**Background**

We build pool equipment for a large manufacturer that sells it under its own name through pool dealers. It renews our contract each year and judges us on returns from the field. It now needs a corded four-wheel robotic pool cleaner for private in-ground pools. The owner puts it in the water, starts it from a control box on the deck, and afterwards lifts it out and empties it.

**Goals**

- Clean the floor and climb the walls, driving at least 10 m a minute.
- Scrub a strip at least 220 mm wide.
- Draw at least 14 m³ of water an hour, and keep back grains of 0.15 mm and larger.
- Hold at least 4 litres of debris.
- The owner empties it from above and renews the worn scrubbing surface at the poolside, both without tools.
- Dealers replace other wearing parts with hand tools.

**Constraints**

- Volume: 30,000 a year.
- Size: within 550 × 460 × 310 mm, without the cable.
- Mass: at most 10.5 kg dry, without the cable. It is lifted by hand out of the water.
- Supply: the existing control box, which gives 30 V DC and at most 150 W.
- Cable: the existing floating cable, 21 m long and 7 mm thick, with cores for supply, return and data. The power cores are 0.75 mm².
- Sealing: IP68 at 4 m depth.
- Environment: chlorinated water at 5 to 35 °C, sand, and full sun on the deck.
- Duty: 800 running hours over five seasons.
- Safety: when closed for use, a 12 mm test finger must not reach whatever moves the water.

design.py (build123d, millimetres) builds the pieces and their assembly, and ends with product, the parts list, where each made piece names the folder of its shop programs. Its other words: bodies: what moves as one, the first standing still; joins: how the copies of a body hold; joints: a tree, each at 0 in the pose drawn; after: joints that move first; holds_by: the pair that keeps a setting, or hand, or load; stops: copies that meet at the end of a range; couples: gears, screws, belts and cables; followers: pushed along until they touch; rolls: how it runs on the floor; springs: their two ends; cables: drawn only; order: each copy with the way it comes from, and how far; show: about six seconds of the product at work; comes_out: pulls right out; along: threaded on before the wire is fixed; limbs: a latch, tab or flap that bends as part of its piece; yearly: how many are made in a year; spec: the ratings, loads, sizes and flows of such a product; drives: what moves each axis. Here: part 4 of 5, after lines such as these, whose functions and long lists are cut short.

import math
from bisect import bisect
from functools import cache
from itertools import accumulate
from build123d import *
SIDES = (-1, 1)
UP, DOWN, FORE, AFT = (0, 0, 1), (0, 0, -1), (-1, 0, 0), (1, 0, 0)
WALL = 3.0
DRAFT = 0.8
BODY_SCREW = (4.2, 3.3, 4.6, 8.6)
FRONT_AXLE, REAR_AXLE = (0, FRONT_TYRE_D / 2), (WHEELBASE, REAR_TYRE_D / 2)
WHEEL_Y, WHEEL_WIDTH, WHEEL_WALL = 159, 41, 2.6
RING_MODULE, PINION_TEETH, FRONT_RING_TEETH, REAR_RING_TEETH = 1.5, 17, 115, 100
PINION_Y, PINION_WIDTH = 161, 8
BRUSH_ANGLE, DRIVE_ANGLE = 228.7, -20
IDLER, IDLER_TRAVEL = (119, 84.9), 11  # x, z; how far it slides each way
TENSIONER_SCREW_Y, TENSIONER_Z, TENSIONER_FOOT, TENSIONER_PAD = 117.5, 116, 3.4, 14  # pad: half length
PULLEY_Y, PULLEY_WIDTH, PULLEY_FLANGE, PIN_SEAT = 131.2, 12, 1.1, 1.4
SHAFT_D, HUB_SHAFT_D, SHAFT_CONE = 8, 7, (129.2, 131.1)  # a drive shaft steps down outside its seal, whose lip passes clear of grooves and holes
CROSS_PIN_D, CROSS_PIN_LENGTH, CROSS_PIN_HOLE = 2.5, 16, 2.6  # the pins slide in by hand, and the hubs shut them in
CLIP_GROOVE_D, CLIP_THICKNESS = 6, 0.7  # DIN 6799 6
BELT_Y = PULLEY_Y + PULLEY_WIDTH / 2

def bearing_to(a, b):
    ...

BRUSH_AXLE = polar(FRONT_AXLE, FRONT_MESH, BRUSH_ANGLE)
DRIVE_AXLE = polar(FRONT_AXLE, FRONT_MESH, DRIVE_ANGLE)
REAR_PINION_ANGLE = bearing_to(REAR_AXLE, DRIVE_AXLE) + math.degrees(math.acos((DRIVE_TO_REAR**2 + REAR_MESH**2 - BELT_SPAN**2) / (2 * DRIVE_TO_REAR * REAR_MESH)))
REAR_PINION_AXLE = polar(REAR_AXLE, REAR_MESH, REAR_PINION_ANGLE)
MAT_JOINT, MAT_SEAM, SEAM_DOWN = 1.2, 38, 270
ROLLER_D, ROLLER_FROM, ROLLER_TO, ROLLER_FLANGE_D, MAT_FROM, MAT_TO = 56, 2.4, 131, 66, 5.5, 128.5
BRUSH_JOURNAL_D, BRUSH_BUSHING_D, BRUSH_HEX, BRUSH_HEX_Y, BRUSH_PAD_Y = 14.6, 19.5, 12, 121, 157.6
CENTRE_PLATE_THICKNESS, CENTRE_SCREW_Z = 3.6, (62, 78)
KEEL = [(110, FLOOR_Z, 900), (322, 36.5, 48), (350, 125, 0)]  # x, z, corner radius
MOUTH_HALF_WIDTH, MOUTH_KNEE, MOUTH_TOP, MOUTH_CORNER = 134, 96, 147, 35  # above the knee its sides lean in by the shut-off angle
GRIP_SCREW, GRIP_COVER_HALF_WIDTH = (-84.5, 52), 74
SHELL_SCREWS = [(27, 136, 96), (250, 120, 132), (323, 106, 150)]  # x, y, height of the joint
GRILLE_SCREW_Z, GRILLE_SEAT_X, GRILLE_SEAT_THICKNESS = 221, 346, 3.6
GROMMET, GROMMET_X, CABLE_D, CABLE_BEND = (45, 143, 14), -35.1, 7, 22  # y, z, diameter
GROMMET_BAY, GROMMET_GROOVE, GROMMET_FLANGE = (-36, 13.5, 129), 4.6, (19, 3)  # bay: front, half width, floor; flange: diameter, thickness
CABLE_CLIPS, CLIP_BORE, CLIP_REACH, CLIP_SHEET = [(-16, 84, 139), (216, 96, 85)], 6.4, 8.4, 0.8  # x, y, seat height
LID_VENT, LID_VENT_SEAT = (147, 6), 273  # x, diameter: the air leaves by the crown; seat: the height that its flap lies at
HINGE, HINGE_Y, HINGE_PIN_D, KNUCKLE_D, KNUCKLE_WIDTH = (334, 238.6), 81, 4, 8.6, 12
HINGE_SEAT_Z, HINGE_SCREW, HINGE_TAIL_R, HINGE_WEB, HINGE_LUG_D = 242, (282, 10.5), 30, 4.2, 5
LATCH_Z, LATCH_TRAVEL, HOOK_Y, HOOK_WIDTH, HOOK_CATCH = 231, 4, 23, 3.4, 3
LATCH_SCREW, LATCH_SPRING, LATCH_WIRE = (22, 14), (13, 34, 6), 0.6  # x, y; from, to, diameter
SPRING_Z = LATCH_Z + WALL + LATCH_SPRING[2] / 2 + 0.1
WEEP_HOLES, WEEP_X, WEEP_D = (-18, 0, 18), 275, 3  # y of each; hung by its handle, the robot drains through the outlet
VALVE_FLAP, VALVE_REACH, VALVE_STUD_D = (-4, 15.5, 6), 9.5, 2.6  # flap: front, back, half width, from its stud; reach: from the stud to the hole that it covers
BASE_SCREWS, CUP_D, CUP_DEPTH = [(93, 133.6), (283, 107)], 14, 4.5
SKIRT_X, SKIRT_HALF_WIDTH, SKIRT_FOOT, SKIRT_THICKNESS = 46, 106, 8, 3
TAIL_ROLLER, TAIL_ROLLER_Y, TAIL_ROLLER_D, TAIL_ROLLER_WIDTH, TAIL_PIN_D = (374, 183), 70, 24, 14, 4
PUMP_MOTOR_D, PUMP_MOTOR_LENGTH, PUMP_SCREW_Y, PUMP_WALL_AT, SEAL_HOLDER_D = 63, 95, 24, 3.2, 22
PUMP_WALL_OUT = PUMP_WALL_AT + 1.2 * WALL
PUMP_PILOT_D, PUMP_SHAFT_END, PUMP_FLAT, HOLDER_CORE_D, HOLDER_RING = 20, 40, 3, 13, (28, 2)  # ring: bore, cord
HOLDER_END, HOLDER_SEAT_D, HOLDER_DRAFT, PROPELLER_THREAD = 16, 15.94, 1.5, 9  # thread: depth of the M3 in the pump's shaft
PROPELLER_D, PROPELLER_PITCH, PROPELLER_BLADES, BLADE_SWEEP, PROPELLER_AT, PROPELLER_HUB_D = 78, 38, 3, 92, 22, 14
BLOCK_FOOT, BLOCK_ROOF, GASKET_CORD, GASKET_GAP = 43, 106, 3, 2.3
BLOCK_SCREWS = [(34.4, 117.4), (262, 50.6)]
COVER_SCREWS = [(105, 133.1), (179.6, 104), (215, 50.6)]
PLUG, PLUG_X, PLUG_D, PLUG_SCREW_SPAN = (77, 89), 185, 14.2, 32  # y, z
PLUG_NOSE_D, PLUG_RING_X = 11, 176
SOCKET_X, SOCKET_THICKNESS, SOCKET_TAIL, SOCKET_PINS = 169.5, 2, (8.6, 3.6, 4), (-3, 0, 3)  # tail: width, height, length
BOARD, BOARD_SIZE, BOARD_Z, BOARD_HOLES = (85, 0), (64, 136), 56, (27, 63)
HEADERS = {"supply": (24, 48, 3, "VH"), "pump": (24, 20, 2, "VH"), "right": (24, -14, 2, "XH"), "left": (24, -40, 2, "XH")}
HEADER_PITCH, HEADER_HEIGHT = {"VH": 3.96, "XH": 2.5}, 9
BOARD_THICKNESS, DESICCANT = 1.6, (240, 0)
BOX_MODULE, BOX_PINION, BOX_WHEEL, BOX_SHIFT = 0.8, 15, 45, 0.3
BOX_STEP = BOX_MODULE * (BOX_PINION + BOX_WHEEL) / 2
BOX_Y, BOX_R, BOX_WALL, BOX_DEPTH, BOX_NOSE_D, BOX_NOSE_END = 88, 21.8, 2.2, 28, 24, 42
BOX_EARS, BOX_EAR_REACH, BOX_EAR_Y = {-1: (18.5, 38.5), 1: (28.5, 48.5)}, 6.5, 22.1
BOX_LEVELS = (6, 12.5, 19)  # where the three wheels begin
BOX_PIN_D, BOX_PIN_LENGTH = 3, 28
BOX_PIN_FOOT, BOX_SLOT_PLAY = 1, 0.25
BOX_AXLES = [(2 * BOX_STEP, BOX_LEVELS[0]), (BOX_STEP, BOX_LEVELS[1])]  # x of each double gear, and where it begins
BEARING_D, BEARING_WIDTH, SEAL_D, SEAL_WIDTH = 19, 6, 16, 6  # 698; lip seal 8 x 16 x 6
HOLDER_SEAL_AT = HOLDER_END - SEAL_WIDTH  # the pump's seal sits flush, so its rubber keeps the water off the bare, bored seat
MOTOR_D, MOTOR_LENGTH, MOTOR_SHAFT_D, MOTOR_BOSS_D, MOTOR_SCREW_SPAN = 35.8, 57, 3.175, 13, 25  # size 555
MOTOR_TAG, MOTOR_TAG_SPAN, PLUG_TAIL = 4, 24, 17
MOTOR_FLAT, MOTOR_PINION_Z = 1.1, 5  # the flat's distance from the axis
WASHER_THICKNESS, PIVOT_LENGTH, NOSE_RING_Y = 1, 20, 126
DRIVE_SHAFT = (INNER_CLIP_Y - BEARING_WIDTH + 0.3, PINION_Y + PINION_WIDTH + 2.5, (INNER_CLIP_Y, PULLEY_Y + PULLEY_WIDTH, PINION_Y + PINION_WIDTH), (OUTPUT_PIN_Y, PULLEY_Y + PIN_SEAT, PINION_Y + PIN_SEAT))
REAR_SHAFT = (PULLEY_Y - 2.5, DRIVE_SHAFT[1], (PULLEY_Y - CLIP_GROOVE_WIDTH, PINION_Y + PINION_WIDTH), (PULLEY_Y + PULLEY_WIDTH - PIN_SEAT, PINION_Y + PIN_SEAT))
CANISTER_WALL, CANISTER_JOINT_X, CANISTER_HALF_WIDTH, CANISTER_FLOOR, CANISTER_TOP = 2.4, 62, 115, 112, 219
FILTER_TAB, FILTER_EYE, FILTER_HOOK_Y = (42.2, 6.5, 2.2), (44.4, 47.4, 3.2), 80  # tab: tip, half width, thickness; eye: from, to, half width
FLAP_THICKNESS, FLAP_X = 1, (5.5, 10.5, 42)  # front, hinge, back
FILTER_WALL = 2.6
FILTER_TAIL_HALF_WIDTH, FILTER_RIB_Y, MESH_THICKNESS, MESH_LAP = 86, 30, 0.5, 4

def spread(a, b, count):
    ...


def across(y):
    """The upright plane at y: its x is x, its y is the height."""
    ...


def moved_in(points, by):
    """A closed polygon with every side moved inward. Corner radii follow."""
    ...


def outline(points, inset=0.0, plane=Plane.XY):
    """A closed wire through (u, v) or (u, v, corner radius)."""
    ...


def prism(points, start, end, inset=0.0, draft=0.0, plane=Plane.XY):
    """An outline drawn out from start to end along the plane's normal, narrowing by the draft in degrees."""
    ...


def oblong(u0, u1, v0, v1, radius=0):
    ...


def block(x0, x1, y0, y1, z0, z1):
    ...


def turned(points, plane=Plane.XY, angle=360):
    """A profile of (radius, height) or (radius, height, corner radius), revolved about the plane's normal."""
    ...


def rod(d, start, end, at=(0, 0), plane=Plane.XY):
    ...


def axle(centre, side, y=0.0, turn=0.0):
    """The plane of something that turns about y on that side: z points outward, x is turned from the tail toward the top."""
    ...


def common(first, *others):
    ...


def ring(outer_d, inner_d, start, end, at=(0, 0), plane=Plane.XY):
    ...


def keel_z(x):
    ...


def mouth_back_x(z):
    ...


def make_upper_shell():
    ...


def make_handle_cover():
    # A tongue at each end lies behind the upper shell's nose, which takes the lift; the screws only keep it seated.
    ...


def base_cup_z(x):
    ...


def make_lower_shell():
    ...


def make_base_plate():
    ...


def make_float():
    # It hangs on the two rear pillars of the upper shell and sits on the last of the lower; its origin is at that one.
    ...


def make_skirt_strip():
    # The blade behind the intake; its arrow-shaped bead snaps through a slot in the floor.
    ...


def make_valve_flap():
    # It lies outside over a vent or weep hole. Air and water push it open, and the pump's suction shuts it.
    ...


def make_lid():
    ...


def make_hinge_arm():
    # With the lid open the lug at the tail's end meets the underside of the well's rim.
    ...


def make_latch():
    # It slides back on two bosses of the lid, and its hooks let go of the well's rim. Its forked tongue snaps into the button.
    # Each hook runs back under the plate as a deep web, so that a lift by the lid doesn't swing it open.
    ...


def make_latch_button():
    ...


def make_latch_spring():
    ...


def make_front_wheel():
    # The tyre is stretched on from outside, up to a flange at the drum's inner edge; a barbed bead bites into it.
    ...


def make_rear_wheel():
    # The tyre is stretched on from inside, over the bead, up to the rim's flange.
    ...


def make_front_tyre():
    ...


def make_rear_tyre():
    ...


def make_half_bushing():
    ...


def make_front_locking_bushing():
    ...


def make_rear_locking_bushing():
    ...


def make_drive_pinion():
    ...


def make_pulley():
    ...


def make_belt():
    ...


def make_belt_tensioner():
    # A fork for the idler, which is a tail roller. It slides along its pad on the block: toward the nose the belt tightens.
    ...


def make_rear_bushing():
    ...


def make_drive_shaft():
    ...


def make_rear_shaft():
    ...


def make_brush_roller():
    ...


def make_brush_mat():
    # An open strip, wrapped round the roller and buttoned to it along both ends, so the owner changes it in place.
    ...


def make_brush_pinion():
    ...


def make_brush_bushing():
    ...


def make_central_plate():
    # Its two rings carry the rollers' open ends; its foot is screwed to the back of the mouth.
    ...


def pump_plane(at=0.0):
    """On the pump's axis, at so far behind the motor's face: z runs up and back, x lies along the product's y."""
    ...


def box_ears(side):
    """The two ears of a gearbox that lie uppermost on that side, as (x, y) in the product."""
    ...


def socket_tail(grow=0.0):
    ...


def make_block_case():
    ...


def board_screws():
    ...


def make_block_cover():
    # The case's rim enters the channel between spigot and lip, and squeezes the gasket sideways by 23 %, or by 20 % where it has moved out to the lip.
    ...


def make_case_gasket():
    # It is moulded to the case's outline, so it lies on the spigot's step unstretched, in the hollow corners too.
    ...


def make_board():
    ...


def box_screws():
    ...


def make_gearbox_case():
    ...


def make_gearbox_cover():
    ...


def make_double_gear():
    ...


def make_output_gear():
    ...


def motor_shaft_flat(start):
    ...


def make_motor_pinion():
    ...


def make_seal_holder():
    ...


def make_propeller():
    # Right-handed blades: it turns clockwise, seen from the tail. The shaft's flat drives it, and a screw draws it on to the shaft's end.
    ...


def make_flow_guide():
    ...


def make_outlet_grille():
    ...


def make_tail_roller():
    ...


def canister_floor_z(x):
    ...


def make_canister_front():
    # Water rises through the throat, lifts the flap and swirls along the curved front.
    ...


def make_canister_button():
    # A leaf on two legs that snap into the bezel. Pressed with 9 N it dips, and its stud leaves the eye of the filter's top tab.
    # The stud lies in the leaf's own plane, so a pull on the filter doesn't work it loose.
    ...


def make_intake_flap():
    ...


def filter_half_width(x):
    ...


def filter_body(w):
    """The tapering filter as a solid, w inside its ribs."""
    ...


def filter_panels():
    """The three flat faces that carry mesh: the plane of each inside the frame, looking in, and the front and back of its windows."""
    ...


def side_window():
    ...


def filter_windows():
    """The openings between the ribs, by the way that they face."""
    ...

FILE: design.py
def mesh_outline(name):
    """A panel of mesh, flat in its own plane. It laps the ribs round its windows."""
    plane, front, back = filter_panels()[name]
    run = lambda x: (x - plane.origin.X) / plane.x_dir.X
    if name == "side":
        return moved_in([(run(x), z * plane.y_dir.Z, r) for x, z, r in side_window()], -MESH_LAP)
    corners = [(run(x), way * (filter_half_width(x) - 10), 4) for x, way in ((front, -1), (back, -1), (back, 1), (front, 1))]
    return moved_in(corners, -MESH_LAP)


def mesh_place(name, side=-1):
    """A panel lies flush with the frame's inside."""
    plane = filter_panels()[name][0].offset(-MESH_THICKNESS)
    if side < 0:
        return plane.location
    origin, along, inward = (Vector(v.X, -v.Y, v.Z) for v in (plane.offset(MESH_THICKNESS).origin, plane.x_dir, plane.z_dir))
    return Plane(origin, x_dir=along, z_dir=-inward).location


def mesh_panel(name):
    with BuildPart() as mesh:
        with BuildSketch():
            add(Face(outline(mesh_outline(name))))
        extrude(amount=MESH_THICKNESS, dir=(0, 0, 1))
    return mesh.part


def make_top_mesh():
    return mesh_panel("top")


def make_floor_mesh():
    return mesh_panel("floor")


def make_side_mesh():
    return mesh_panel("side")


def placed_meshes():
    return [mesh_place("top") * make_top_mesh(), mesh_place("floor") * make_floor_mesh(), *(mesh_place("side", side) * make_side_mesh() for side in SIDES)]


def filter_tabs():
    """(y, underside) of each: two hook under the canister's floor, and the top one is held by the button."""
    return [(0, CANISTER_TOP + 0.3), *((side * FILTER_HOOK_Y, CANISTER_FLOOR - 0.3 - FILTER_TAB[2]) for side in SIDES)]


def filter_eye(y, start, end):
    front, back, half = FILTER_EYE
    return block(front, back, y - half, y + half, start, end)


def make_filter_frame():
    joint, y, (tip, half, thick) = CANISTER_JOINT_X, CANISTER_HALF_WIDTH, FILTER_TAB
    section = oblong(-y, y, CANISTER_FLOOR, CANISTER_TOP, 6)
    collar = prism(section, joint - 3, joint + 2.6, -2.5, 1, Plane.YZ)
    tabs = [prism(oblong(v - half, v + half, z, z + thick), joint - 2, tip, draft=0.55, plane=Plane.YZ).cut(filter_eye(v, z - 1, z + thick + 1)) for v, z in filter_tabs()]
    with BuildPart() as frame:
        add([common(filter_body(0), prism(section, joint, 300, -0.6, plane=Plane.YZ)), collar, *tabs])
        add([filter_body(FILTER_WALL), prism(section, joint - 4, joint, -0.25, plane=Plane.YZ), *placed_meshes(), *(cut for cuts in filter_windows().values() for cut in cuts)], mode=Mode.SUBTRACT)
    return frame.part


# ---------------------------------------------------------------- bought parts

def pan_screw(d, length, head_d, head_height, point):
    """A cross-recessed pan head screw; point is the length of its tip's cone."""
    tip, recess = (0.1 * d if point > d / 2 else d / 2 - point), 0.27 * head_d
    with BuildPart() as screw:
        add(turned([(0, -length), (tip, -length), (d / 2, point - length), (d / 2, 0), (head_d / 2, 0), (head_d / 2, 0.55 * head_height), (0.32 * head_d, head_height), (0, head_height)]))
        add([prism([(-recess, head_height + 0.1), (recess, head_height + 0.1), (0.3, 0.25 * head_height), (-0.3, 0.25 * head_height)], -0.1 * d, 0.1 * d, plane=plane) for plane in (Plane.XZ, Plane.YZ)], mode=Mode.SUBTRACT)
    return screw.part


def dowel(d, length):
    with BuildPart() as pin:
        Cylinder(d / 2, length, align=(Align.CENTER, Align.CENTER, Align.MIN))
        chamfer(pin.edges().filter_by(GeomType.CIRCLE), d / 10)
    return pin.part


def make_circlip():
    with BuildPart() as clip:
        with BuildSketch():
            Circle(6)
            Circle(CLIP_GROOVE_D / 2, mode=Mode.SUBTRACT)
            Polygon((0, -2.65), (2, -2.65), (7, -3.4), (7, 3.4), (2, 2.65), (0, 2.65), align=None, mode=Mode.SUBTRACT)
        extrude(amount=CLIP_THICKNESS)
    return clip.part


def make_bearing_outer():
    return turned([(5.8, 0), (BEARING_D / 2 - 0.3, 0), (BEARING_D / 2, 0.3), (BEARING_D / 2, BEARING_WIDTH - 0.3), (BEARING_D / 2 - 0.3, BEARING_WIDTH), (5.8, BEARING_WIDTH)])


def make_bearing_inner():
    return ring(11.5, SHAFT_D, 0, BEARING_WIDTH)


def make_lip_seal():
    # Its lip and garter spring face the water.
    r, lip = SEAL_D / 2, SHAFT_D / 2
    return turned([(lip + 0.1, 0), (r - 0.4, 0), (r, 0.4), (r, SEAL_WIDTH), (r - 1.1, SEAL_WIDTH), (r - 1.1, 1.5), (lip + 1.3, 1.5), (lip + 1.3, 5.2), (lip + 0.4, 5.2), (lip - 0.2, 4.3), (lip + 0.4, 2), (lip - 0.05, 0.5)])


def o_ring(bore, cord):
    return Solid.make_torus((bore + cord) / 2, cord / 2)


def motor_can(d, length, boss_d, shaft_d, screw_span, screw_d, terminal_span):
    """A brushed motor's case: face on z = 0, two tapped holes on y, two tags at the back."""
    with BuildPart() as can:
        add(turned([(shaft_d / 2 + 0.03, 2), (boss_d / 2, 2), (boss_d / 2, 0), (d / 2, 0, 1), (d / 2, -length, 1), (boss_d / 2, -length), (boss_d / 2, -length - 2), (shaft_d / 2 + 0.03, -length - 2)]))
        add([block(side * terminal_span / 2 - 0.3, side * terminal_span / 2 + 0.3, -2, 2, -length - MOTOR_TAG, 1 - length) for side in SIDES])
        add([rod(0.7 * d + 1, 2 - length, -2.8 * screw_d), *(rod(screw_d, -2.6 * screw_d, 0, (0, side * screw_span / 2)) for side in SIDES)], mode=Mode.SUBTRACT)
    return can.part


def armature(d, length, shaft_d, shaft_end):
    """The rotor of a motor of that size: shaft, wound stack and commutator."""
    r, back, front = shaft_d / 2, -0.76 * length, -0.2 * length
    return turned([(0, shaft_end), (r, shaft_end), (r, front), (0.35 * d, front), (0.35 * d, back), (0.14 * d, back), (0.14 * d, 3 - length), (r, 3 - length), (r, -length - 2), (0, -length - 2)])


def make_drive_motor():
    return motor_can(MOTOR_D, MOTOR_LENGTH, MOTOR_BOSS_D, MOTOR_SHAFT_D, MOTOR_SCREW_SPAN, 3, MOTOR_TAG_SPAN)


def make_drive_rotor():
    return armature(MOTOR_D, MOTOR_LENGTH, MOTOR_SHAFT_D, MOTOR_PINION_Z + 7.5).cut(motor_shaft_flat(MOTOR_PINION_Z))


def make_pump_motor():
    return motor_can(PUMP_MOTOR_D, PUMP_MOTOR_LENGTH, PUMP_PILOT_D, SHAFT_D, 2 * PUMP_SCREW_Y, 4, MOTOR_TAG_SPAN)


def make_pump_rotor():
    return armature(PUMP_MOTOR_D, PUMP_MOTOR_LENGTH, SHAFT_D, PUMP_SHAFT_END).cut(block(PUMP_FLAT, 6, -5, 5, PROPELLER_AT, 60), rod(3, PUMP_SHAFT_END - PROPELLER_THREAD, PUMP_SHAFT_END))


def make_cable_plug():
    # Overmoulded on the cable, with three contacts in the nose that carries its O-ring, a flange for two screws and a tapered tail.
    r, nose, shoulder = PLUG_D / 2 - 0.1, SOCKET_X + SOCKET_THICKNESS + 0.3 - PLUG_X, PLUG_RING_X + 2.7 - PLUG_X
    with BuildPart() as plug:
        with BuildSketch():
            SlotCenterToCenter(PLUG_SCREW_SPAN, 10)
            Circle(r + 2.6)
            with GridLocations(PLUG_SCREW_SPAN, 0, 2, 1):
                Circle(BODY_SCREW[2] / 2, mode=Mode.SUBTRACT)
        extrude(amount=WALL)
        add(turned([(0, nose), (PLUG_NOSE_D / 2 - 0.5, nose), (PLUG_NOSE_D / 2, nose + 0.8), (PLUG_NOSE_D / 2, shoulder), (r, shoulder), (r, WALL), (r - 1.8, PLUG_TAIL), (0, PLUG_TAIL)]))
        add([rod(1.5, nose, nose + 7, at) for at in socket_pins()], mode=Mode.SUBTRACT)
    return plug.part


def socket_pins():
    """The middle pin is offset, so that the plug goes in one way only."""
    return [(u, 0 if u else 2.5) for u in SOCKET_PINS]


def make_cable_socket():
    with BuildPart() as socket:
        add([rod(PLUG_NOSE_D + 0.1, 0, SOCKET_THICKNESS), prism(socket_tail(), -SOCKET_TAIL[2], 0), *(rod(1.5, 1, SOCKET_THICKNESS + 6.5, at) for at in socket_pins())])
    return socket.part


def make_grommet():
    # The strain relief is moulded on to the floating lead. Its flanges take the pull to the hull, its square-topped neck can't turn,
    # and its tapered tail leads up through the handle's opening.
    (d, thick), half, r, bore = GROMMET_FLANGE, GROMMET_GROOVE / 2, GROMMET[2] / 2, CABLE_D / 2
    root = half + thick
    along = [Plane((CABLE_BEND * (1 - math.cos(a)), 0, root + CABLE_BEND * math.sin(a)), x_dir=(0, 1, 0), z_dir=(math.sin(a), 0, math.cos(a))) for a in spread(0, math.pi / 2, 7)]
    tail = lambda first, last: Solid.make_loft([Wire.make_circle(size, plane) for size, plane in zip(spread(first, last, len(along)), along)])
    with BuildPart() as relief:
        add(turned([(bore, -root), (d / 2, -root), (d / 2, -half), (r, -half), (r, half), (d / 2, half), (d / 2, root, 1.5), (bore, root)]))
        add([block(bore + 0.5, r, -r, r, -half, half), *(block(0, r, side * (bore + 0.5), side * r, -half, half) for side in SIDES), tail(r - 0.6, bore + 1).cut(tail(bore, bore))])
    return relief.part


def make_cable_clip():
    # A P-clip, screwed down at its origin; the cable runs along y, and its jacket is squeezed by a tenth.
    r = CLIP_BORE / 2
    loop = Plane.XZ.shift_origin((CLIP_REACH, 0, r + CLIP_SHEET))
    with BuildPart() as clip:
        add([block(-5, CLIP_REACH, -5, 5, 0, 2 * CLIP_SHEET), rod(2 * (r + CLIP_SHEET), -5, 5, plane=loop)])
        add([rod(2 * r, -6, 6, plane=loop), rod(BODY_SCREW[2], -1, 3)], mode=Mode.SUBTRACT)
    return clip.part


def make_desiccant():
    with BuildPart() as sachet:
        Box(32, 50, 7, align=(Align.CENTER, Align.CENTER, Align.MIN))
        chamfer(sachet.faces().sort_by(Axis.Z)[-1].edges(), 3)
    return sachet.part


# ---------------------------------------------------------------- where the pieces stand

def facing(point, way):
    """The place of a screw whose head looks that way."""
    return Plane(point, z_dir=way).location


UPRIGHT = {-1: 0, 1: 180}  # the turn at which a wheel's own y points up


def in_ring(wheel_turn, ring_teeth, at):
    """The turn of a pinion that meshes inside a wheel, at that angle from its axle."""
    return at + (wheel_turn - at) * ring_teeth / PINION_TEETH


def box_turns(side):
    """The turns of the output shaft, the two double gears and the motor, with their teeth in mesh."""
    turns = [in_ring(UPRIGHT[side], FRONT_RING_TEETH, DRIVE_ANGLE)]
    for _ in range(3):
        turns.append(180 + 180 / BOX_PINION - turns[-1] * BOX_WHEEL / BOX_PINION)
    return turns


def box_axle(stage):
    return DRIVE_AXLE[0] + stage * BOX_STEP, DRIVE_AXLE[1]


def on_wheel(centre, side, turn=0):
    return axle(centre, side, WHEEL_Y, UPRIGHT[side] + turn).location


def on_stage(stage, side, y=0.0):
    return axle(box_axle(stage), side, y, box_turns(side)[stage]).location


def on_rear_shaft(side, y=0.0):
    return axle(REAR_PINION_AXLE, side, y, in_ring(UPRIGHT[side], REAR_RING_TEETH, REAR_PINION_ANGLE)).location


def on_brush(side, y=0.0, turn=SEAM_DOWN):
    return axle(BRUSH_AXLE, side, y, turn).location


def brush_pinion_turn(side):
    """Of the six ways that its hexagon enters the roller, the one that has its teeth in mesh."""
    mesh, pitch = in_ring(UPRIGHT[side], FRONT_RING_TEETH, BRUSH_ANGLE), 360 / PINION_TEETH
    return min(range(SEAM_DOWN, SEAM_DOWN + 360, 60), key=lambda turn: abs((turn - mesh + pitch / 2) % pitch - pitch / 2))


def on_box(side, x=0.0, y=0.0, z=0.0):
    return axle(DRIVE_AXLE, side, BOX_Y).location * Pos(x, y, z)


def on_pump(y=0.0, at=0.0):
    return pump_plane(at).location * Pos(y, 0, 0)


def float_place(side):
    x, y, z = SHELL_SCREWS[2]
    return Location((x, side * y, z + 2), (0, 0, side * bearing_to(SHELL_SCREWS[1], (x, y))))


def valve_places():
    """The valve flaps' studs: three in the base plate, then the lid's. Their z points into the hull."""
    (x0, z0, _), (x1, z1, _), x = *KEEL[:2], WEEP_X - VALVE_REACH
    under = [Plane((x, y, keel_z(x)), x_dir=(x1 - x0, 0, z1 - z0), z_dir=(z0 - z1, 0, x1 - x0)).location for y in WEEP_HOLES]
    return [*under, Plane((LID_VENT[0] - VALVE_REACH, 0, LID_VENT_SEAT), x_dir=AFT, z_dir=DOWN).location]


ACROSS_SHAFT = Location((-CROSS_PIN_LENGTH / 2, 0, 0), (0, 90, 0))


if __name__ == "__main__":
    long_screw, short_screw, small_screw = pan_screw(4.2, 16, 8, 3.49, 3.36), pan_screw(4.2, 13, 8, 3.49, 3.36), pan_screw(2.9, 9.5, 5.5, 2.41, 2.32)
    motor_screw, propeller_screw, pump_screw = pan_screw(3, 6, 5.6, 2.4, 0.36), pan_screw(3, 10, 5.6, 2.4, 0.36), pan_screw(4, 16, 8, 3.1, 0.48)
    cross_pin, gear_axle, pivot_pin = dowel(CROSS_PIN_D, CROSS_PIN_LENGTH), dowel(BOX_PIN_D, BOX_PIN_LENGTH), dowel(HINGE_PIN_D, PIVOT_LENGTH)
    latch_washer, sealing_washer = ring(12, 4.3, 0, WASHER_THICKNESS), ring(8.5, 4, 0, WASHER_THICKNESS)
    nose_ring, holder_ring, lip_seal, circlip = o_ring(BOX_NOSE_D, 2), o_ring(*HOLDER_RING), make_lip_seal(), make_circlip()
    bearing_outer, bearing_inner, drive_motor, drive_rotor, cable_clip = make_bearing_outer(), make_bearing_inner(), make_drive_motor(), make_drive_rotor(), make_cable_clip()

    front_wheel, rear_wheel, front_tyre, rear_tyre = make_front_wheel(), make_rear_wheel(), make_front_tyre(), make_rear_tyre()
    plain_half, front_half, rear_half = make_half_bushing(), make_front_locking_bushing(), make_rear_locking_bushing()
    drive_pinion, pulley, belt, rear_bushing, drive_shaft, rear_shaft = make_drive_pinion(), make_pulley(), make_belt(), make_rear_bushing(), make_drive_shaft(), make_rear_shaft()
    brush_roller, brush_mat, brush_pinion, brush_bushing = make_brush_roller(), make_brush_mat(), make_brush_pinion(), make_brush_bushing()
    gearbox_case, gearbox_cover, double_gear, output_gear, motor_pinion = make_gearbox_case(), make_gearbox_cover(), make_double_gear(), make_output_gear(), make_motor_pinion()
    foam_float, hinge_arm, tail_roller, tensioner, side_mesh, valve_flap = make_float(), make_hinge_arm(), make_tail_roller(), make_belt_tensioner(), make_side_mesh(), make_valve_flap()
    bearing_seats = (BOX_Y + BOX_WALL - BEARING_WIDTH, BOX_Y + BOX_DEPTH)

    assembly = Compound(children=[
        Location() * make_lower_shell(),  # Lower shell-1
        Location() * make_handle_cover(),  # Handle cover-1
        Location() * make_base_plate(),  # Base plate-1
        Pos(SKIRT_X, 0, 0) * make_skirt_strip(),  # Skirt strip-1
        *[place * valve_flap for place in valve_places()],  # Valve flap
        *[float_place(side) * foam_float for side in SIDES],  # Float
        *[facing((x, side * y, z - WALL), DOWN) * long_screw for side in SIDES for x, y, z in SHELL_SCREWS],  # Shell screw
        *[facing((GRIP_SCREW[0], side * GRIP_SCREW[1], MOUTH_TOP), DOWN) * long_screw for side in SIDES],  # Handle screw
        *[facing((x, side * y, base_cup_z(x) - WALL), DOWN) * long_screw for side in SIDES for x, y in BASE_SCREWS],  # Base screw

        Location() * make_lid(),  # Lid-1
        *[Pos(0, side * HINGE_Y, 0) * hinge_arm for side in SIDES],  # Hinge arm
        *[facing((HINGE_SCREW[0], side * HINGE_Y + way * HINGE_SCREW[1], HINGE_SEAT_Z - WALL), DOWN) * short_screw for side in SIDES for way in SIDES],  # Hinge screw
        *[axle(HINGE, side, HINGE_Y - PIVOT_LENGTH / 2).location * pivot_pin for side in SIDES],  # Hinge pin
        Location() * make_latch(),  # Latch-1
        Location() * make_latch_button(),  # Latch button-1
        facing((LATCH_SPRING[0], 0, SPRING_Z), AFT) * make_latch_spring(),  # Latch spring-1
        *[facing((LATCH_SCREW[0], side * LATCH_SCREW[1], LATCH_Z - 0.2), DOWN) * latch_washer for side in SIDES],  # Latch washer
        *[facing((LATCH_SCREW[0], side * LATCH_SCREW[1], LATCH_Z - 0.2 - WASHER_THICKNESS), DOWN) * short_screw for side in SIDES],  # Latch screw

        *[on_wheel(FRONT_AXLE, side) * front_wheel for side in SIDES],  # Front wheel
        *[on_wheel(FRONT_AXLE, side) * front_tyre for side in SIDES],  # Front tyre
        *[on_wheel(REAR_AXLE, side) * rear_wheel for side in SIDES],  # Rear wheel
        *[on_wheel(REAR_AXLE, side) * rear_tyre for side in SIDES],  # Rear tyre
        *[on_wheel(centre, side, 180) * plain_half for side in SIDES for centre in (FRONT_AXLE, REAR_AXLE)],  # Half bushing
        *[on_wheel(FRONT_AXLE, side) * front_half for side in SIDES],  # Front locking bushing
        *[on_wheel(REAR_AXLE, side) * rear_half for side in SIDES],  # Rear locking bushing

        *[on_stage(0, side) * drive_shaft for side in SIDES],  # Drive shaft
        *[on_rear_shaft(side) * rear_shaft for side in SIDES],  # Rear shaft
        *[axle(REAR_PINION_AXLE, side).location * rear_bushing for side in SIDES],  # Rear bushing
        *[place * drive_pinion for side in SIDES for place in (on_stage(0, side, PINION_Y), on_rear_shaft(side, PINION_Y))],  # Drive pinion
        *[place * pulley for side in SIDES for place in (on_stage(0, side, PULLEY_Y), on_rear_shaft(side, PULLEY_Y + PULLEY_WIDTH) * Rot(180, 0, 0))],  # Pulley
        *[across(side * BELT_Y).location * Pos(*DRIVE_AXLE) * belt for side in SIDES],  # Belt
        *[Location((IDLER[0], 0, 0), (0, 0, 90 - 90 * side)) * tensioner for side in SIDES],  # Belt tensioner
        *[axle(IDLER, side, BELT_Y).location * tail_roller for side in SIDES],  # Idler
        *[axle(IDLER, side, BELT_Y - PIVOT_LENGTH / 2).location * pivot_pin for side in SIDES],  # Idler pin
        *[Pos(IDLER[0], side * TENSIONER_SCREW_Y, TENSIONER_Z + TENSIONER_FOOT) * short_screw for side in SIDES],  # Tensioner screw
        *[on_stage(0, side, y) * ACROSS_SHAFT * cross_pin for side in SIDES for y in DRIVE_SHAFT[3]],  # Drive pin
        *[on_rear_shaft(side, y) * ACROSS_SHAFT * cross_pin for side in SIDES for y in REAR_SHAFT[3]],  # Rear pin
        *[on_stage(0, side, y + 0.02) * circlip for side in SIDES for y in DRIVE_SHAFT[2]],  # Drive circlip
        *[on_rear_shaft(side, y + 0.02) * circlip for side in SIDES for y in REAR_SHAFT[2]],  # Rear circlip

        *[on_brush(side) * brush_roller for side in SIDES],  # Brush roller
        *[on_brush(side) * brush_mat for side in SIDES],  # Brush mat
        *[on_brush(side, 0, brush_pinion_turn(side)) * brush_pinion for side in SIDES],  # Brush pinion
        *[axle(BRUSH_AXLE, side, 0, 90).location * brush_bushing for side in SIDES],  # Brush bushing
        *[on_brush(side, BRUSH_HEX_Y + WALL) * long_screw for side in SIDES],  # Brush screw
        Location() * make_central_plate(),  # Central plate-1
        *[facing((mouth_back_x(z) + WALL + 0.03, 0, z), AFT) * short_screw for z in CENTRE_SCREW_Z],  # Plate screw

        Location() * make_block_case(),  # Block case-1
        Location() * make_block_cover(),  # Block cover-1
        Location() * make_case_gasket(),  # Case gasket-1
        *[facing((x, side * y, BLOCK_FOOT - WALL), DOWN) * short_screw for side in SIDES for x, y in COVER_SCREWS],  # Cover screw
        *[facing((x, side * y, BLOCK_FOOT - 2 * WALL), DOWN) * long_screw for side in SIDES for x, y in BLOCK_SCREWS],  # Block screw
        Pos(*BOARD, BOARD_Z) * make_board(),  # Board-1
        *[Pos(x, y, BOARD_Z + BOARD_THICKNESS) * small_screw for x, y in board_screws()],  # Board screw
        Pos(*DESICCANT, BLOCK_FOOT) * make_desiccant(),  # Desiccant-1
        Plane((PLUG_X, *PLUG), x_dir=(0, 1, 0), z_dir=AFT).location * make_cable_plug(),  # Cable plug-1
        Plane((SOCKET_X, *PLUG), x_dir=(0, 1, 0), z_dir=AFT).location * make_cable_socket(),  # Cable socket-1
        facing((PLUG_RING_X + 1.3, *PLUG), AFT) * o_ring(PLUG_NOSE_D, 2),  # Plug ring-1
        *[facing((PLUG_X + WALL, PLUG[0] + side * PLUG_SCREW_SPAN / 2, PLUG[1]), AFT) * long_screw for side in SIDES],  # Plug screw
        Plane((GROMMET_X, *GROMMET[:2]), x_dir=UP, z_dir=FORE).location * make_grommet(),  # Grommet-1
        *[Pos(x, y, z) * cable_clip for x, y, z in CABLE_CLIPS],  # Cable clip
        *[Pos(x, y, z + 2 * CLIP_SHEET) * short_screw for x, y, z in CABLE_CLIPS],  # Clip screw

        *[on_box(side) * gearbox_case for side in SIDES],  # Gearbox case
        *[on_box(side) * gearbox_cover for side in SIDES],  # Gearbox cover
        *[on_box(side, x, y, BOX_DEPTH + BOX_WALL) * small_screw for side in SIDES for x, y in box_screws()],  # Gearbox screw
        *[facing((x, y, DRIVE_AXLE[1] + BOX_EAR_Y - WALL), DOWN) * small_screw for side in SIDES for x, y in box_ears(side)],  # Ear screw
        *[on_box(side, x, 0, BOX_PIN_FOOT) * gear_axle for side in SIDES for x, _ in BOX_AXLES],  # Gear axle
        *[on_stage(stage, side, BOX_Y + z) * double_gear for side in SIDES for stage, (_, z) in zip((2, 1), BOX_AXLES)],  # Double gear
        *[on_stage(0, side, BOX_Y + BOX_LEVELS[2]) * output_gear for side in SIDES],  # Output gear
        *[on_stage(3, side, BOX_Y) * motor_pinion for side in SIDES],  # Motor pinion
        *[on_box(side, 3 * BOX_STEP) * drive_motor for side in SIDES],  # Drive motor
        *[on_stage(3, side, BOX_Y) * drive_rotor for side in SIDES],  # Drive rotor
        *[on_box(side, 3 * BOX_STEP, way * MOTOR_SCREW_SPAN / 2, BOX_WALL) * motor_screw for side in SIDES for way in SIDES],  # Motor screw
        *[axle(DRIVE_AXLE, side, y).location * bearing_outer for side in SIDES for y in bearing_seats],  # Bearing outer
        *[axle(DRIVE_AXLE, side, y).location * bearing_inner for side in SIDES for y in bearing_seats],  # Bearing inner
        *[on_box(side, 0, 0, BOX_NOSE_END - SEAL_WIDTH) * lip_seal for side in SIDES],  # Drive seal
        *[axle(DRIVE_AXLE, side, NOSE_RING_Y).location * nose_ring for side in SIDES],  # Nose ring

        on_pump() * Rot(0, 0, 90) * make_pump_motor(),  # Pump motor-1
        on_pump() * make_pump_rotor(),  # Pump rotor-1
        on_pump() * make_seal_holder(),  # Seal holder-1
        on_pump(0, HOLDER_SEAL_AT) * lip_seal,  # Pump seal-1
        on_pump(0, PUMP_WALL_AT - 0.39 * HOLDER_RING[1]) * holder_ring,  # Holder ring-1
        *[on_pump(side * PUMP_SCREW_Y, PUMP_WALL_OUT) * sealing_washer for side in SIDES],  # Sealing washer
        *[on_pump(side * PUMP_SCREW_Y, PUMP_WALL_OUT + WASHER_THICKNESS) * pump_screw for side in SIDES],  # Pump screw
        on_pump() * make_propeller(),  # Propeller-1
        on_pump(0, PUMP_SHAFT_END + WALL) * propeller_screw,  # Propeller screw-1
        on_pump() * make_flow_guide(),  # Flow guide-1
        Location() * make_outlet_grille(),  # Outlet grille-1
        facing((GRILLE_SEAT_X + GRILLE_SEAT_THICKNESS, 0, GRILLE_SCREW_Z), AFT) * short_screw,  # Grille screw-1
        *[axle(TAIL_ROLLER, side, TAIL_ROLLER_Y).location * tail_roller for side in SIDES],  # Tail roller
        *[axle(TAIL_ROLLER, side, TAIL_ROLLER_Y - PIVOT_LENGTH / 2).location * pivot_pin for side in SIDES],  # Roller pin

        Location() * make_canister_front(),  # Canister front-1
        Location((FLAP_X[0], 0, canister_floor_z(FLAP_X[0])), (0, DRAFT, 0)) * make_intake_flap(),  # Intake flap-1
        Location() * make_filter_frame(),  # Filter frame-1
        mesh_place("top") * make_top_mesh(),  # Top mesh-1
        mesh_place("floor") * make_floor_mesh(),  # Floor mesh-1
        *[mesh_place("side", side) * side_mesh for side in SIDES],  # Side mesh
        Location() * make_canister_button(),  # Canister button-1
        Location() * make_upper_shell(),  # Upper shell-1
    ])


# ---------------------------------------------------------------- the product

HAND = {-1: "left", 1: "right"}
MESHES = ("Top mesh-1", "Floor mesh-1", "Side mesh-1", "Side mesh-2")
MESH = "#d4d4dc fabric"
WHITE, SILVER, BLACK, BLUE, IVORY, GREY = "#f1f1f0 plastic", "#c6c7c9 plastic", "#17171a plastic", "#1f45b5 plastic", "#ecebe4 plastic", "#84878b plastic"


def made(name, material, finish, **more):
    return {name: {"folder": name.lower().replace(" ", "_"), "material": material, "finish": finish, **more}}


def bought(part, *names, **more):
    return {name: {"bought": part, **more} for name in names}


def tapped(d, pitch, span):
    return [{"male": False, "d": d, "pitch": pitch, "from": [0, side * span / 2, 0], "to": [0, side * span / 2, -2.6 * d]} for side in SIDES]


def copies(name, count):
    return [f"{name}-{k + 1}" for k in range(count)]


def of(side, name, k=0, each=1):
    """Copy k of the so many that one side has; the left side's come first."""
    return f"{name}-{(side > 0) * each + k + 1}"


def all_of(side, name, each):
    return [of(side, name, k, each) for k in range(each)]


def put(names, way=None, travel=None):
    return {"put": [names] if isinstance(names, str) else names, **({"from": list(way), "travel": travel} if way else {})}


def point(place):
    return list(place.position)


def heading(place, way=(0, 0, 1)):
    return list((place * Pos(*way)).position - place.position)


def side_bodies(side):
    hand, one = HAND[side], lambda *names: [of(side, name) for name in names]
    return {f"{hand} front wheel": one("Front wheel", "Front tyre"),
            f"{hand} rear wheel": one("Rear wheel", "Rear tyre"),
            f"{hand} brush": one("Brush roller", "Brush mat", "Brush pinion", "Brush screw"),
            f"{hand} drive shaft": [*one("Drive shaft", "Output gear"), of(side, "Drive pinion", 0, 2), of(side, "Pulley", 0, 2), *all_of(side, "Drive pin", 3), *all_of(side, "Drive circlip", 3), *all_of(side, "Bearing inner", 2)],
            f"{hand} rear shaft": [*one("Rear shaft"), of(side, "Drive pinion", 1, 2), of(side, "Pulley", 1, 2), *all_of(side, "Rear pin", 2), *all_of(side, "Rear circlip", 2)],
            f"{hand} second gear": [of(side, "Double gear", 1, 2)],
            f"{hand} first gear": [of(side, "Double gear", 0, 2)],
            f"{hand} rotor": one("Drive rotor", "Motor pinion"),
            f"{hand} tail roller": one("Tail roller"),
            f"{hand} idler": one("Idler")}


def side_joints(side):
    axles = {"front wheel": (FRONT_AXLE, WHEEL_Y), "rear wheel": (REAR_AXLE, WHEEL_Y), "brush": (BRUSH_AXLE, ROLLER_TO), "drive shaft": (DRIVE_AXLE, PULLEY_Y), "rear shaft": (REAR_PINION_AXLE, PULLEY_Y + PULLEY_WIDTH),
             "second gear": (box_axle(1), BOX_Y + BOX_LEVELS[1]), "first gear": (box_axle(2), BOX_Y + BOX_LEVELS[0]), "rotor": (box_axle(3), BOX_Y), "tail roller": (TAIL_ROLLER, TAIL_ROLLER_Y), "idler": (IDLER, BELT_Y)}
    return [{"name": f"{HAND[side]} {name}", "type": "hinge", "on": "frame", "moves": f"{HAND[side]} {name}", "at": [x, side * y, z], "axis": [0, -1, 0]} for name, ((x, z), y) in axles.items()]


def side_couples(side):
    couple = lambda follows, drive, *between, **more: {"follows": f"{HAND[side]} {follows}", "drive": f"{HAND[side]} {drive}", "between": list(between), **more}
    front_pinion, rear_pinion = all_of(side, "Drive pinion", 2)
    first, second = all_of(side, "Double gear", 2)
    stage = -BOX_WHEEL / BOX_PINION
    return [couple("drive shaft", "front wheel", front_pinion, of(side, "Front wheel"), ratio=FRONT_RING_TEETH / PINION_TEETH),
            couple("brush", "front wheel", of(side, "Brush pinion"), of(side, "Front wheel"), ratio=FRONT_RING_TEETH / PINION_TEETH),
            couple("rear shaft", "drive shaft", *all_of(side, "Pulley", 2)[::-1], belt=of(side, "Belt")),
            couple("rear wheel", "rear shaft", of(side, "Rear wheel"), rear_pinion, ratio=PINION_TEETH / REAR_RING_TEETH),
            couple("second gear", "drive shaft", second, of(side, "Output gear"), ratio=stage),
            couple("first gear", "second gear", first, second, ratio=stage),
            couple("rotor", "first gear", of(side, "Motor pinion"), first, ratio=stage)]


def side_joins(side):
    pair = lambda a, b, how: [of(side, a), of(side, b), how]
    return [pair("Front tyre", "Front wheel", "press"), pair("Rear tyre", "Rear wheel", "press"), pair("Brush mat", "Brush roller", "snap"), pair("Motor pinion", "Drive rotor", "press"), pair("Drive seal", "Gearbox cover", "press"),
            *([of(side, name), "Lower shell-1", how] for name, how in (("Front locking bushing", "snap"), ("Rear locking bushing", "snap"), ("Rear bushing", "press"), ("Brush bushing", "press"))),
            *([inner, of(side, "Drive shaft"), "press"] for inner in all_of(side, "Bearing inner", 2)), pair("Idler pin", "Belt tensioner", "press"),
            *([pin, of(side, "Gearbox case"), "press"] for pin in (*all_of(side, "Gear axle", 2), of(side, "Bearing outer", 0, 2))), [of(side, "Bearing outer", 1, 2), of(side, "Gearbox cover"), "press"],
            [of(side, "Hinge pin"), "Upper shell-1", "press"], [of(side, "Roller pin"), "Outlet grille-1", "press"]]


def shaft_fittings(place, pin, hub, circlip, way):
    """A cross pin, the hub that slides over it, and the circlip behind the hub."""
    return [put(pin, heading(place, (1, 0, 0)), 14), put(hub, way, 45), put(circlip, heading(place, (-1, 0, 0)), 12)]


def gearbox_steps(side):
    """No press acts through a bearing's balls: an anvil stands in the case's hole, and a sleeve reaches the cover's inner ring while the seal is still out.
    Teeth and axles are greased before the cover goes on, and the seal between its lips."""
    out, back, shaft_place = (0, side, 0), (0, -side, 0), on_stage(0, side)
    bearing = lambda k: [of(side, "Bearing outer", k, 2), of(side, "Bearing inner", k, 2)]
    return [{"group": f"{HAND[side]} output", "steps": [put(of(side, "Drive shaft")), put(of(side, "Drive circlip", 0, 3), heading(shaft_place, (-1, 0, 0)), 12), put(of(side, "Drive pin", 0, 3), heading(shaft_place, (1, 0, 0)), 14)]},
            {"group": f"{HAND[side]} gearbox cover", "steps": [put(of(side, "Gearbox cover")), put(bearing(1), back, 20)]},
            {"group": f"{HAND[side]} gearbox", "steps": [put(of(side, "Gearbox case")), put(bearing(0), out, 40), put(all_of(side, "Gear axle", 2), out, 35), put([of(side, "Drive motor"), of(side, "Drive rotor")], back, 25),
                                                         put(all_of(side, "Motor screw", 2), out, 40), put(of(side, "Motor pinion"), out, 30), put(f"@{HAND[side]} output", out, 50),
                                                         put(of(side, "Double gear", 0, 2), out, 30), put(of(side, "Double gear", 1, 2), out, 30), put(of(side, "Output gear"), out, 70),
                                                         put(f"@{HAND[side]} gearbox cover", out, 65), put(all_of(side, "Gearbox screw", 4), out, 15), put(of(side, "Drive seal"), out, 50)]}]


def wheel_steps(side):
    out, steps = (0, side, 0), []
    for k, (end, tyre_way) in enumerate((("Front", out), ("Rear", (0, -side, 0)))):
        group = f"{HAND[side]} {end.lower()} wheel"
        steps += [{"group": group, "steps": [put(of(side, f"{end} wheel")), put(of(side, f"{end} tyre"), tyre_way, 65),
                                             {"put": [of(side, "Half bushing", k, 2)], "path": [[0, 0, -22], [0, -side * 55, 0]]}, {"put": [of(side, f"{end} locking bushing")], "path": [[0, 0, 22], [0, -side * 55, 0]]}]},
                  put(f"@{group}", out, 70)]
    return steps


def order():
    pump_out, pump_in = heading(on_pump()), heading(on_pump(), (0, 0, -1))
    each_side = lambda steps: [step for side in SIDES for step in steps(side, (0, side, 0), (0, -side, 0))]
    return [
        *(step for side in SIDES for step in gearbox_steps(side)),
        {"group": "pump", "steps": [put("Seal holder-1"), put("Pump seal-1", pump_out, 10), put("Holder ring-1", pump_out, 15), put(["Pump motor-1", "Pump rotor-1"], pump_in, 45)]},
        {"group": "cover", "steps": [put("Block cover-1"), put("Case gasket-1", UP, 20), put("Board-1", UP, 20), put(copies("Board screw", 6), UP, 15), put("Desiccant-1", UP, 20)]},
        {"group": "block", "steps": [
            put("Block case-1"), put("Cable socket-1", AFT, 25), {"put": ["@pump"], "path": [[42 * v for v in pump_in], [0, 0, -120]]}, put(copies("Sealing washer", 2), pump_out, 10), put(copies("Pump screw", 2), pump_out, 20),
            *each_side(lambda side, out, back: [{"put": [f"@{HAND[side]} gearbox"], "path": [[0, -side * 52, 0], [0, 0, -70]]}, put(all_of(side, "Ear screw", 2), DOWN, 50), put(of(side, "Nose ring"), out, 50)]),
            put("@cover", DOWN, 40), put(copies("Cover screw", 6), DOWN, 20), put("Propeller-1", pump_out, 30), put("Propeller screw-1", pump_out, 15),
            *each_side(lambda side, out, back: [step for k, hub in ((1, "Pulley"), (2, "Drive pinion"))
                                                for step in shaft_fittings(on_stage(0, side), of(side, "Drive pin", k, 3), of(side, hub, 0, 2), of(side, "Drive circlip", k, 3), out)]),
            put("Plug ring-1", AFT, 25), put("Cable plug-1", AFT, 25), put(copies("Plug screw", 2), AFT, 20)]},
        {"group": "brush", "steps": [put("Central plate-1"), *(put(of(side, "Brush roller"), (0, side, 0), 20) for side in SIDES)]},
        put("Lower shell-1"), put("Skirt strip-1", DOWN, 20), put("Handle cover-1", UP, 30), put(copies("Handle screw", 2), DOWN, 25),
        put("@brush", FORE, 130), put(copies("Plate screw", 2), AFT, 20),
        *each_side(lambda side, out, back: [
            put(of(side, "Brush bushing"), out, 35), put(of(side, "Brush pinion"), out, 45), put(of(side, "Brush screw"), out, 65), put(of(side, "Rear bushing"), out, 20), put(of(side, "Rear shaft"), out, 35),
            *shaft_fittings(on_rear_shaft(side), of(side, "Rear pin", 0, 2), of(side, "Pulley", 1, 2), of(side, "Rear circlip", 0, 2), back),
            *shaft_fittings(on_rear_shaft(side), of(side, "Rear pin", 1, 2), of(side, "Drive pinion", 1, 2), of(side, "Rear circlip", 1, 2), out)]),
        put("@block", UP, 160), put(copies("Block screw", 4), DOWN, 35),
        # Each belt hangs on the block's pulley as it goes down. Still slack, it slides on to the rear pulley from that one's open side; then the idler is set.
        {"put": copies("Belt", 2), "in_place": "wound"},
        *each_side(lambda side, out, back: [
            {"group": f"{HAND[side]} tensioner", "steps": [put(of(side, "Belt tensioner")), put(of(side, "Idler"), DOWN, 30), put(of(side, "Idler pin"), out, 25)]},
            put(f"@{HAND[side]} tensioner", UP, 60), put(of(side, "Tensioner screw"), UP, 20)]),
        put("Base plate-1", DOWN, 70), put(copies("Base screw", 4), DOWN, 30), put(copies("Valve flap", 3), heading(valve_places()[0], (0, 0, -1)), 15), put("Grommet-1", UP, 30),
        put(copies("Cable clip", 2), UP, 20), put(copies("Clip screw", 2), UP, 20),
        {"group": "filter", "steps": [put("Filter frame-1"), *({"put": [name], "path": [[3 * v for v in inward], [-240, 0, 0]]}
                                                               for name, inward in zip(MESHES, (DOWN, UP, (0, 1, 0), (0, -1, 0))))]},
        {"group": "canister", "steps": [put("Canister front-1"), put("Intake flap-1", AFT, 60), put("Canister button-1", UP, 20), put("@filter", AFT, 90)]},
        put("@canister", UP, 150),
        {"group": "latch", "steps": [put("Latch-1"), put("Latch spring-1", UP, 12)]},
        {"group": "top", "steps": [put("Upper shell-1"), {"put": copies("Hinge arm", 2), "path": [[-7, 0, 0], [0, 0, 4.15], [-40, 0, 0], [0, 0, 45]]}, *(put(of(side, "Hinge pin"), (0, -side, 0), 21) for side in SIDES),
                                   put("Lid-1", UP, 60), put("Valve flap-4", UP, 15), put(copies("Hinge screw", 4), DOWN, 25), {"put": ["@latch"], "path": [[0, 0, -12], [12, 0, 0], [0, 0, -140]]},
                                   put(copies("Latch washer", 2), DOWN, 20), put(copies("Latch screw", 2), DOWN, 25), put("Latch button-1", FORE, 25),
                                   put(copies("Float", 2), DOWN, 110)]},
        put("@top", UP, 160), put(copies("Shell screw", 6), DOWN, 150),
        *(step for side in SIDES for step in wheel_steps(side)),
        {"put": copies("Brush mat", 2), "in_place": "wound"},
        put("Flow guide-1", pump_out, 120),
        {"group": "grille", "steps": [put("Outlet grille-1"), put(copies("Tail roller", 2), AFT, 30), *(put(of(side, "Roller pin"), (0, side, 0), 25) for side in SIDES)]},
        put("@grille", AFT, 25), put("Grille screw-1", AFT, 20)]


def header_pin(name, k):
    """The top of one way of a header on the board."""
    x, y, ways, series = HEADERS[name]
    return [BOARD[0] + x, BOARD[1] + y + (k - (ways - 1) / 2) * HEADER_PITCH[series], BOARD_Z + BOARD_THICKNESS + HEADER_HEIGHT]


def lead(d, colour, *through):
    return {"d": d, "finish": f"{colour} plastic", "through": [["frame", list(at), list(way)] for at, way in through]}


def floating_cable():
    (y, z, _), lift, r, root = GROMMET, CLIP_BORE / 2 + CLIP_SHEET, CABLE_BEND, GROMMET_GROOVE / 2 + GROMMET_FLANGE[1]
    (x1, y1, z1), (x2, y2, z2) = CABLE_CLIPS
    rise, lane = GROMMET_X - root - r, 122.5
    return lead(CABLE_D, "light grey", ((rise, y, z + r + 32), DOWN), ((rise, y, z + r), DOWN), ((GROMMET_X - root, y, z), AFT), ((GROMMET_X + root, y, z), AFT),
                ((x1 + CLIP_REACH, y + r, z1 + lift), (0, 1, 0)), ((x1 + CLIP_REACH, lane - r, z1 + lift), (0, 1, 0)), ((x1 + CLIP_REACH + r, lane, z1 + lift), AFT), ((40, lane, z1 + lift), AFT),
                ((130, 121, 131), (1, -0.05, -0.25)), ((168, 118, 117), (1, -0.05, -0.45)), ((204, 117, z2 + lift + 7), (1, 0, -0.55)),
                ((x2 + CLIP_REACH, y2 + 2, z2 + lift), (0, -1, 0)), ((PLUG_X + PLUG_TAIL, *PLUG), FORE))


def service_loop(name, k):
    """The end of a lead: a loop forward over the board and back, 120 long or more, so that the cover lies beside the case while it is plugged up."""
    x, y, z = header_pin(name, k)
    turn = 9 + 2.5 * (k % 2)
    return [((x, y, z + 12 + 2 * turn), FORE), ((x - 45, y, z + 12 + 2 * turn), FORE), ((x - 45 - turn, y, z + 12 + turn), DOWN), ((x - 45, y, z + 12), AFT), ((x - 8, y, z + 12), AFT), ((x, y, z + 4), DOWN), ((x, y, z), DOWN)]


def inner_leads():
    # The socket's leads pass its slot with bare crimped contacts, which click into their housing inside the case.
    leads, over_motor = [], BLOCK_ROOF - WALL - 2.6
    for k, colour in enumerate(("red", "black", "yellow")):
        across_plug = PLUG[0] + SOCKET_PINS[k]
        leads.append(lead(2, colour, ((SOCKET_X - SOCKET_TAIL[2], across_plug, PLUG[1]), FORE), ((161.5, across_plug, PLUG[1] + 6), (-0.5, 0, 1)), ((box_axle(3)[0], across_plug - 6, over_motor), (-1, -0.3, 0)),
                          *service_loop("supply", k)))
    for k, (way, colour) in enumerate(zip(SIDES, ("red", "black"))):
        for side in SIDES:
            tag = point(on_box(side, 3 * BOX_STEP + way * side * MOTOR_TAG_SPAN / 2, 0, -MOTOR_LENGTH - MOTOR_TAG))
            leads.append(lead(1.6, colour, (tag, (0, -side, 0)), ((tag[0], side * (21 - 2.5 * k), tag[2] + 8), UP), *service_loop(HAND[side], k)))
        tag = point(on_pump() * Pos(0, way * MOTOR_TAG_SPAN / 2, -PUMP_MOTOR_LENGTH - MOTOR_TAG))
        leads.append(lead(2, colour, (tag, heading(on_pump(), (0, 0, -1))), ((135, 6 + 3 * way, 80), (-1, 0.2, 0.6)), *service_loop("pump", 1 - k)))
    return leads


product = {
    "name": "Four-wheel robotic pool cleaner",
    "yearly": 30000,
    "pieces": {
        **made("Lower shell", "ASA", WHITE), **made("Upper shell", "ASA", WHITE), **made("Handle cover", "ASA", WHITE), **made("Lid", "ASA", WHITE), **made("Base plate", "ASA", BLACK),
        **made("Skirt strip", "rubber EPDM", "black rubber"), **made("Valve flap", "rubber EPDM", "black rubber"), **made("Float", "foam", "white foam"),
        **made("Hinge arm", "PBT-GF30", BLACK), **made("Latch", "acetal (POM)", BLACK), **made("Latch button", "ASA", BLUE), **made("Latch spring", "stainless steel 304", "stainless steel"),
        **made("Front wheel", "ASA", SILVER), **made("Rear wheel", "ASA", SILVER), **made("Front tyre", "rubber EPDM", "black rubber"), **made("Rear tyre", "rubber EPDM", "black rubber"),
        **made("Half bushing", "acetal (POM)", IVORY), **made("Front locking bushing", "acetal (POM)", IVORY), **made("Rear locking bushing", "acetal (POM)", IVORY), **made("Rear bushing", "acetal (POM)", IVORY),
        **made("Drive shaft", "stainless steel 316", "stainless steel"), **made("Rear shaft", "stainless steel 316", "stainless steel"), **made("Drive pinion", "acetal (POM)", IVORY), **made("Pulley", "acetal (POM)", IVORY),
        **made("Belt tensioner", "PBT-GF30", GREY), "Idler": {"folder": "tail_roller", "material": "acetal (POM)", "finish": BLACK},

        **made("Brush roller", "PP", BLACK), **made("Brush mat", "rubber EPDM", BLUE), **made("Brush pinion", "acetal (POM)", IVORY), **made("Brush bushing", "acetal (POM)", IVORY), **made("Central plate", "acetal (POM)", BLACK),
        **made("Block case", "PBT-GF30", "#2b2d30 plastic"), **made("Block cover", "PBT-GF30", "#2b2d30 plastic"), **made("Case gasket", "rubber EPDM", "black rubber"), **made("Board", "FR4", "green"),
        **made("Gearbox case", "zinc", "zinc"), **made("Gearbox cover", "PBT-GF30", GREY), **made("Double gear", "acetal (POM)", IVORY), **made("Output gear", "acetal (POM)", IVORY), **made("Motor pinion", "PA6", IVORY),
        **made("Seal holder", "aluminium A380", "black paint"), **made("Propeller", "PA6-GF30", BLACK), **made("Flow guide", "PP", BLACK), **made("Outlet grille", "PP", BLACK), **made("Tail roller", "acetal (POM)", BLACK),
        **made("Canister front", "ABS", BLACK), **made("Intake flap", "rubber EPDM", "black rubber"), **made("Filter frame", "PP", BLACK), **made("Canister button", "acetal (POM)", "#dde6c4 plastic"),
        **made("Top mesh", "fabric", MESH), **made("Floor mesh", "fabric", MESH), **made("Side mesh", "fabric", MESH),
        **bought("TAPPING 4.2x16", "Shell screw", "Handle screw", "Base screw", "Brush screw", "Block screw", "Plug screw", finish="stainless steel"),
        **bought("TAPPING 4.2x13", "Hinge screw", "Latch screw", "Plate screw", "Cover screw", "Clip screw", "Grille screw", "Tensioner screw", finish="stainless steel"),
        **bought("TAPPING 2.9x9.5", "Board screw", "Gearbox screw", "Ear screw", finish="stainless steel"),
        **bought("ISO7045 M3x6", "Motor screw", finish="stainless steel"), **bought("ISO7045 M3x10", "Propeller screw", finish="stainless steel"), **bought("ISO7045 M4x16", "Pump screw", finish="stainless steel"),
        **bought("ISO2338 2.5x16", "Drive pin", "Rear pin", finish="stainless steel"), **bought("ISO2338 3x28", "Gear axle"),
        **bought("knurled pin 4 x 20, A4", "Hinge pin", "Roller pin", "Idler pin", material="stainless steel 316", finish="stainless steel", grams=2),
        **bought("DIN6799 6", "Drive circlip", "Rear circlip", finish="stainless steel"), **bought("BEARING 698", "Bearing outer", "Bearing inner"),
        **bought("ORING 24x2", "Nose ring", material="rubber EPDM"), **bought("ORING 28x2", "Holder ring", material="rubber EPDM"), **bought("ORING 11x2", "Plug ring", material="rubber EPDM"),
        **bought("large washer ISO 7093 M4 A4", "Latch washer", material="stainless steel 316", finish="stainless steel", grams=0.8),
        **bought("bonded sealing washer M4, A4 and EPDM", "Sealing washer", material="stainless steel 316", finish="stainless steel", grams=0.3),
        **bought("double lip shaft seal 8x16x6 FKM", "Drive seal", "Pump seal", material="rubber FKM", finish="black rubber", grams=2),
        **bought("toothed belt HTD 405-5M-9, polyurethane", "Belt", material="TPU", finish="black rubber", grams=15),
        **bought("brushed DC motor size 555, 24 V 20 W 3700 rpm", "Drive motor", material="mild steel S235", finish="zinc steel", grams=140, threads=tapped(3, 0.5, MOTOR_SCREW_SPAN)),
        **bought("brushed DC motor size 555, 24 V 20 W 3700 rpm", "Drive rotor", material="stainless steel 420", finish="steel", grams=95),
        **bought("brushed DC motor 63 x 95, 24 V 100 W 2800 rpm", "Pump motor", material="mild steel S235", finish="black paint", grams=750, threads=tapped(4, 0.7, 2 * PUMP_SCREW_Y)),
        **bought("brushed DC motor 63 x 95, 24 V 100 W 2800 rpm", "Pump rotor", material="stainless steel 316", finish="stainless steel", grams=480,
                 threads=[{"male": False, "d": 3, "pitch": 0.5, "from": [0, 0, PUMP_SHAFT_END], "to": [0, 0, PUMP_SHAFT_END - PROPELLER_THREAD]}]),
        **bought("sealed DC power plug, 3 poles, 30 V 10 A, on the floating supply lead", "Cable plug", material="PVC", finish=BLACK, grams=14),
        **bought("sealed DC power socket, 3 poles, 30 V 10 A, with leads", "Cable socket", material="PBT-GF30", finish=BLACK, grams=2),
        **bought("right-angle strain relief grommet, moulded on the 7 mm floating supply lead", "Grommet", material="TPU", finish="black rubber", grams=5),
        **bought("P-clip 6.4 mm, A4", "Cable clip", material="stainless steel 316", finish="stainless steel", grams=2.5),
        **bought("silica gel sachet 10 g, self-adhesive", "Desiccant", material="paper", finish="white paper", grams=10)},
    "bodies": {"frame": ["Lower shell-1"], **side_bodies(-1), **side_bodies(1), "propeller": ["Pump rotor-1", "Propeller-1", "Propeller screw-1"],
               "lid": ["Lid-1", "Valve flap-4", "Latch spring-1", *copies("Hinge arm", 2), *copies("Hinge screw", 4), *copies("Latch washer", 2), *copies("Latch screw", 2)],
               "latch": ["Latch-1", "Latch button-1"], "canister": ["Canister front-1", "Intake flap-1", "Canister button-1", "Filter frame-1", *MESHES]},
    "joins": [*side_joins(-1), *side_joins(1), ["Pump seal-1", "Seal holder-1", "press"], ["Latch button-1", "Latch-1", "snap"], ["Skirt strip-1", "Lower shell-1", "snap"],
              *([flap, "Base plate-1", "snap"] for flap in copies("Valve flap", 3)), ["Valve flap-4", "Lid-1", "snap"],
              ["Outlet grille-1", "Lower shell-1", "snap"], ["Filter frame-1", "Canister front-1", "snap"], ["Canister button-1", "Canister front-1", "snap"],
              *(["Filter frame-1", mesh, "overmould"] for mesh in MESHES), ["Intake flap-1", "Canister front-1", "clamp"],
              ["Desiccant-1", "Block cover-1", "glue"], ["Cable socket-1", "Block case-1", "glue"],  # the sachet is self-adhesive, the socket potted
              ["Case gasket-1", "Block cover-1", "press"]],  # the gasket lies on the spigot's step, and the case squeezes it
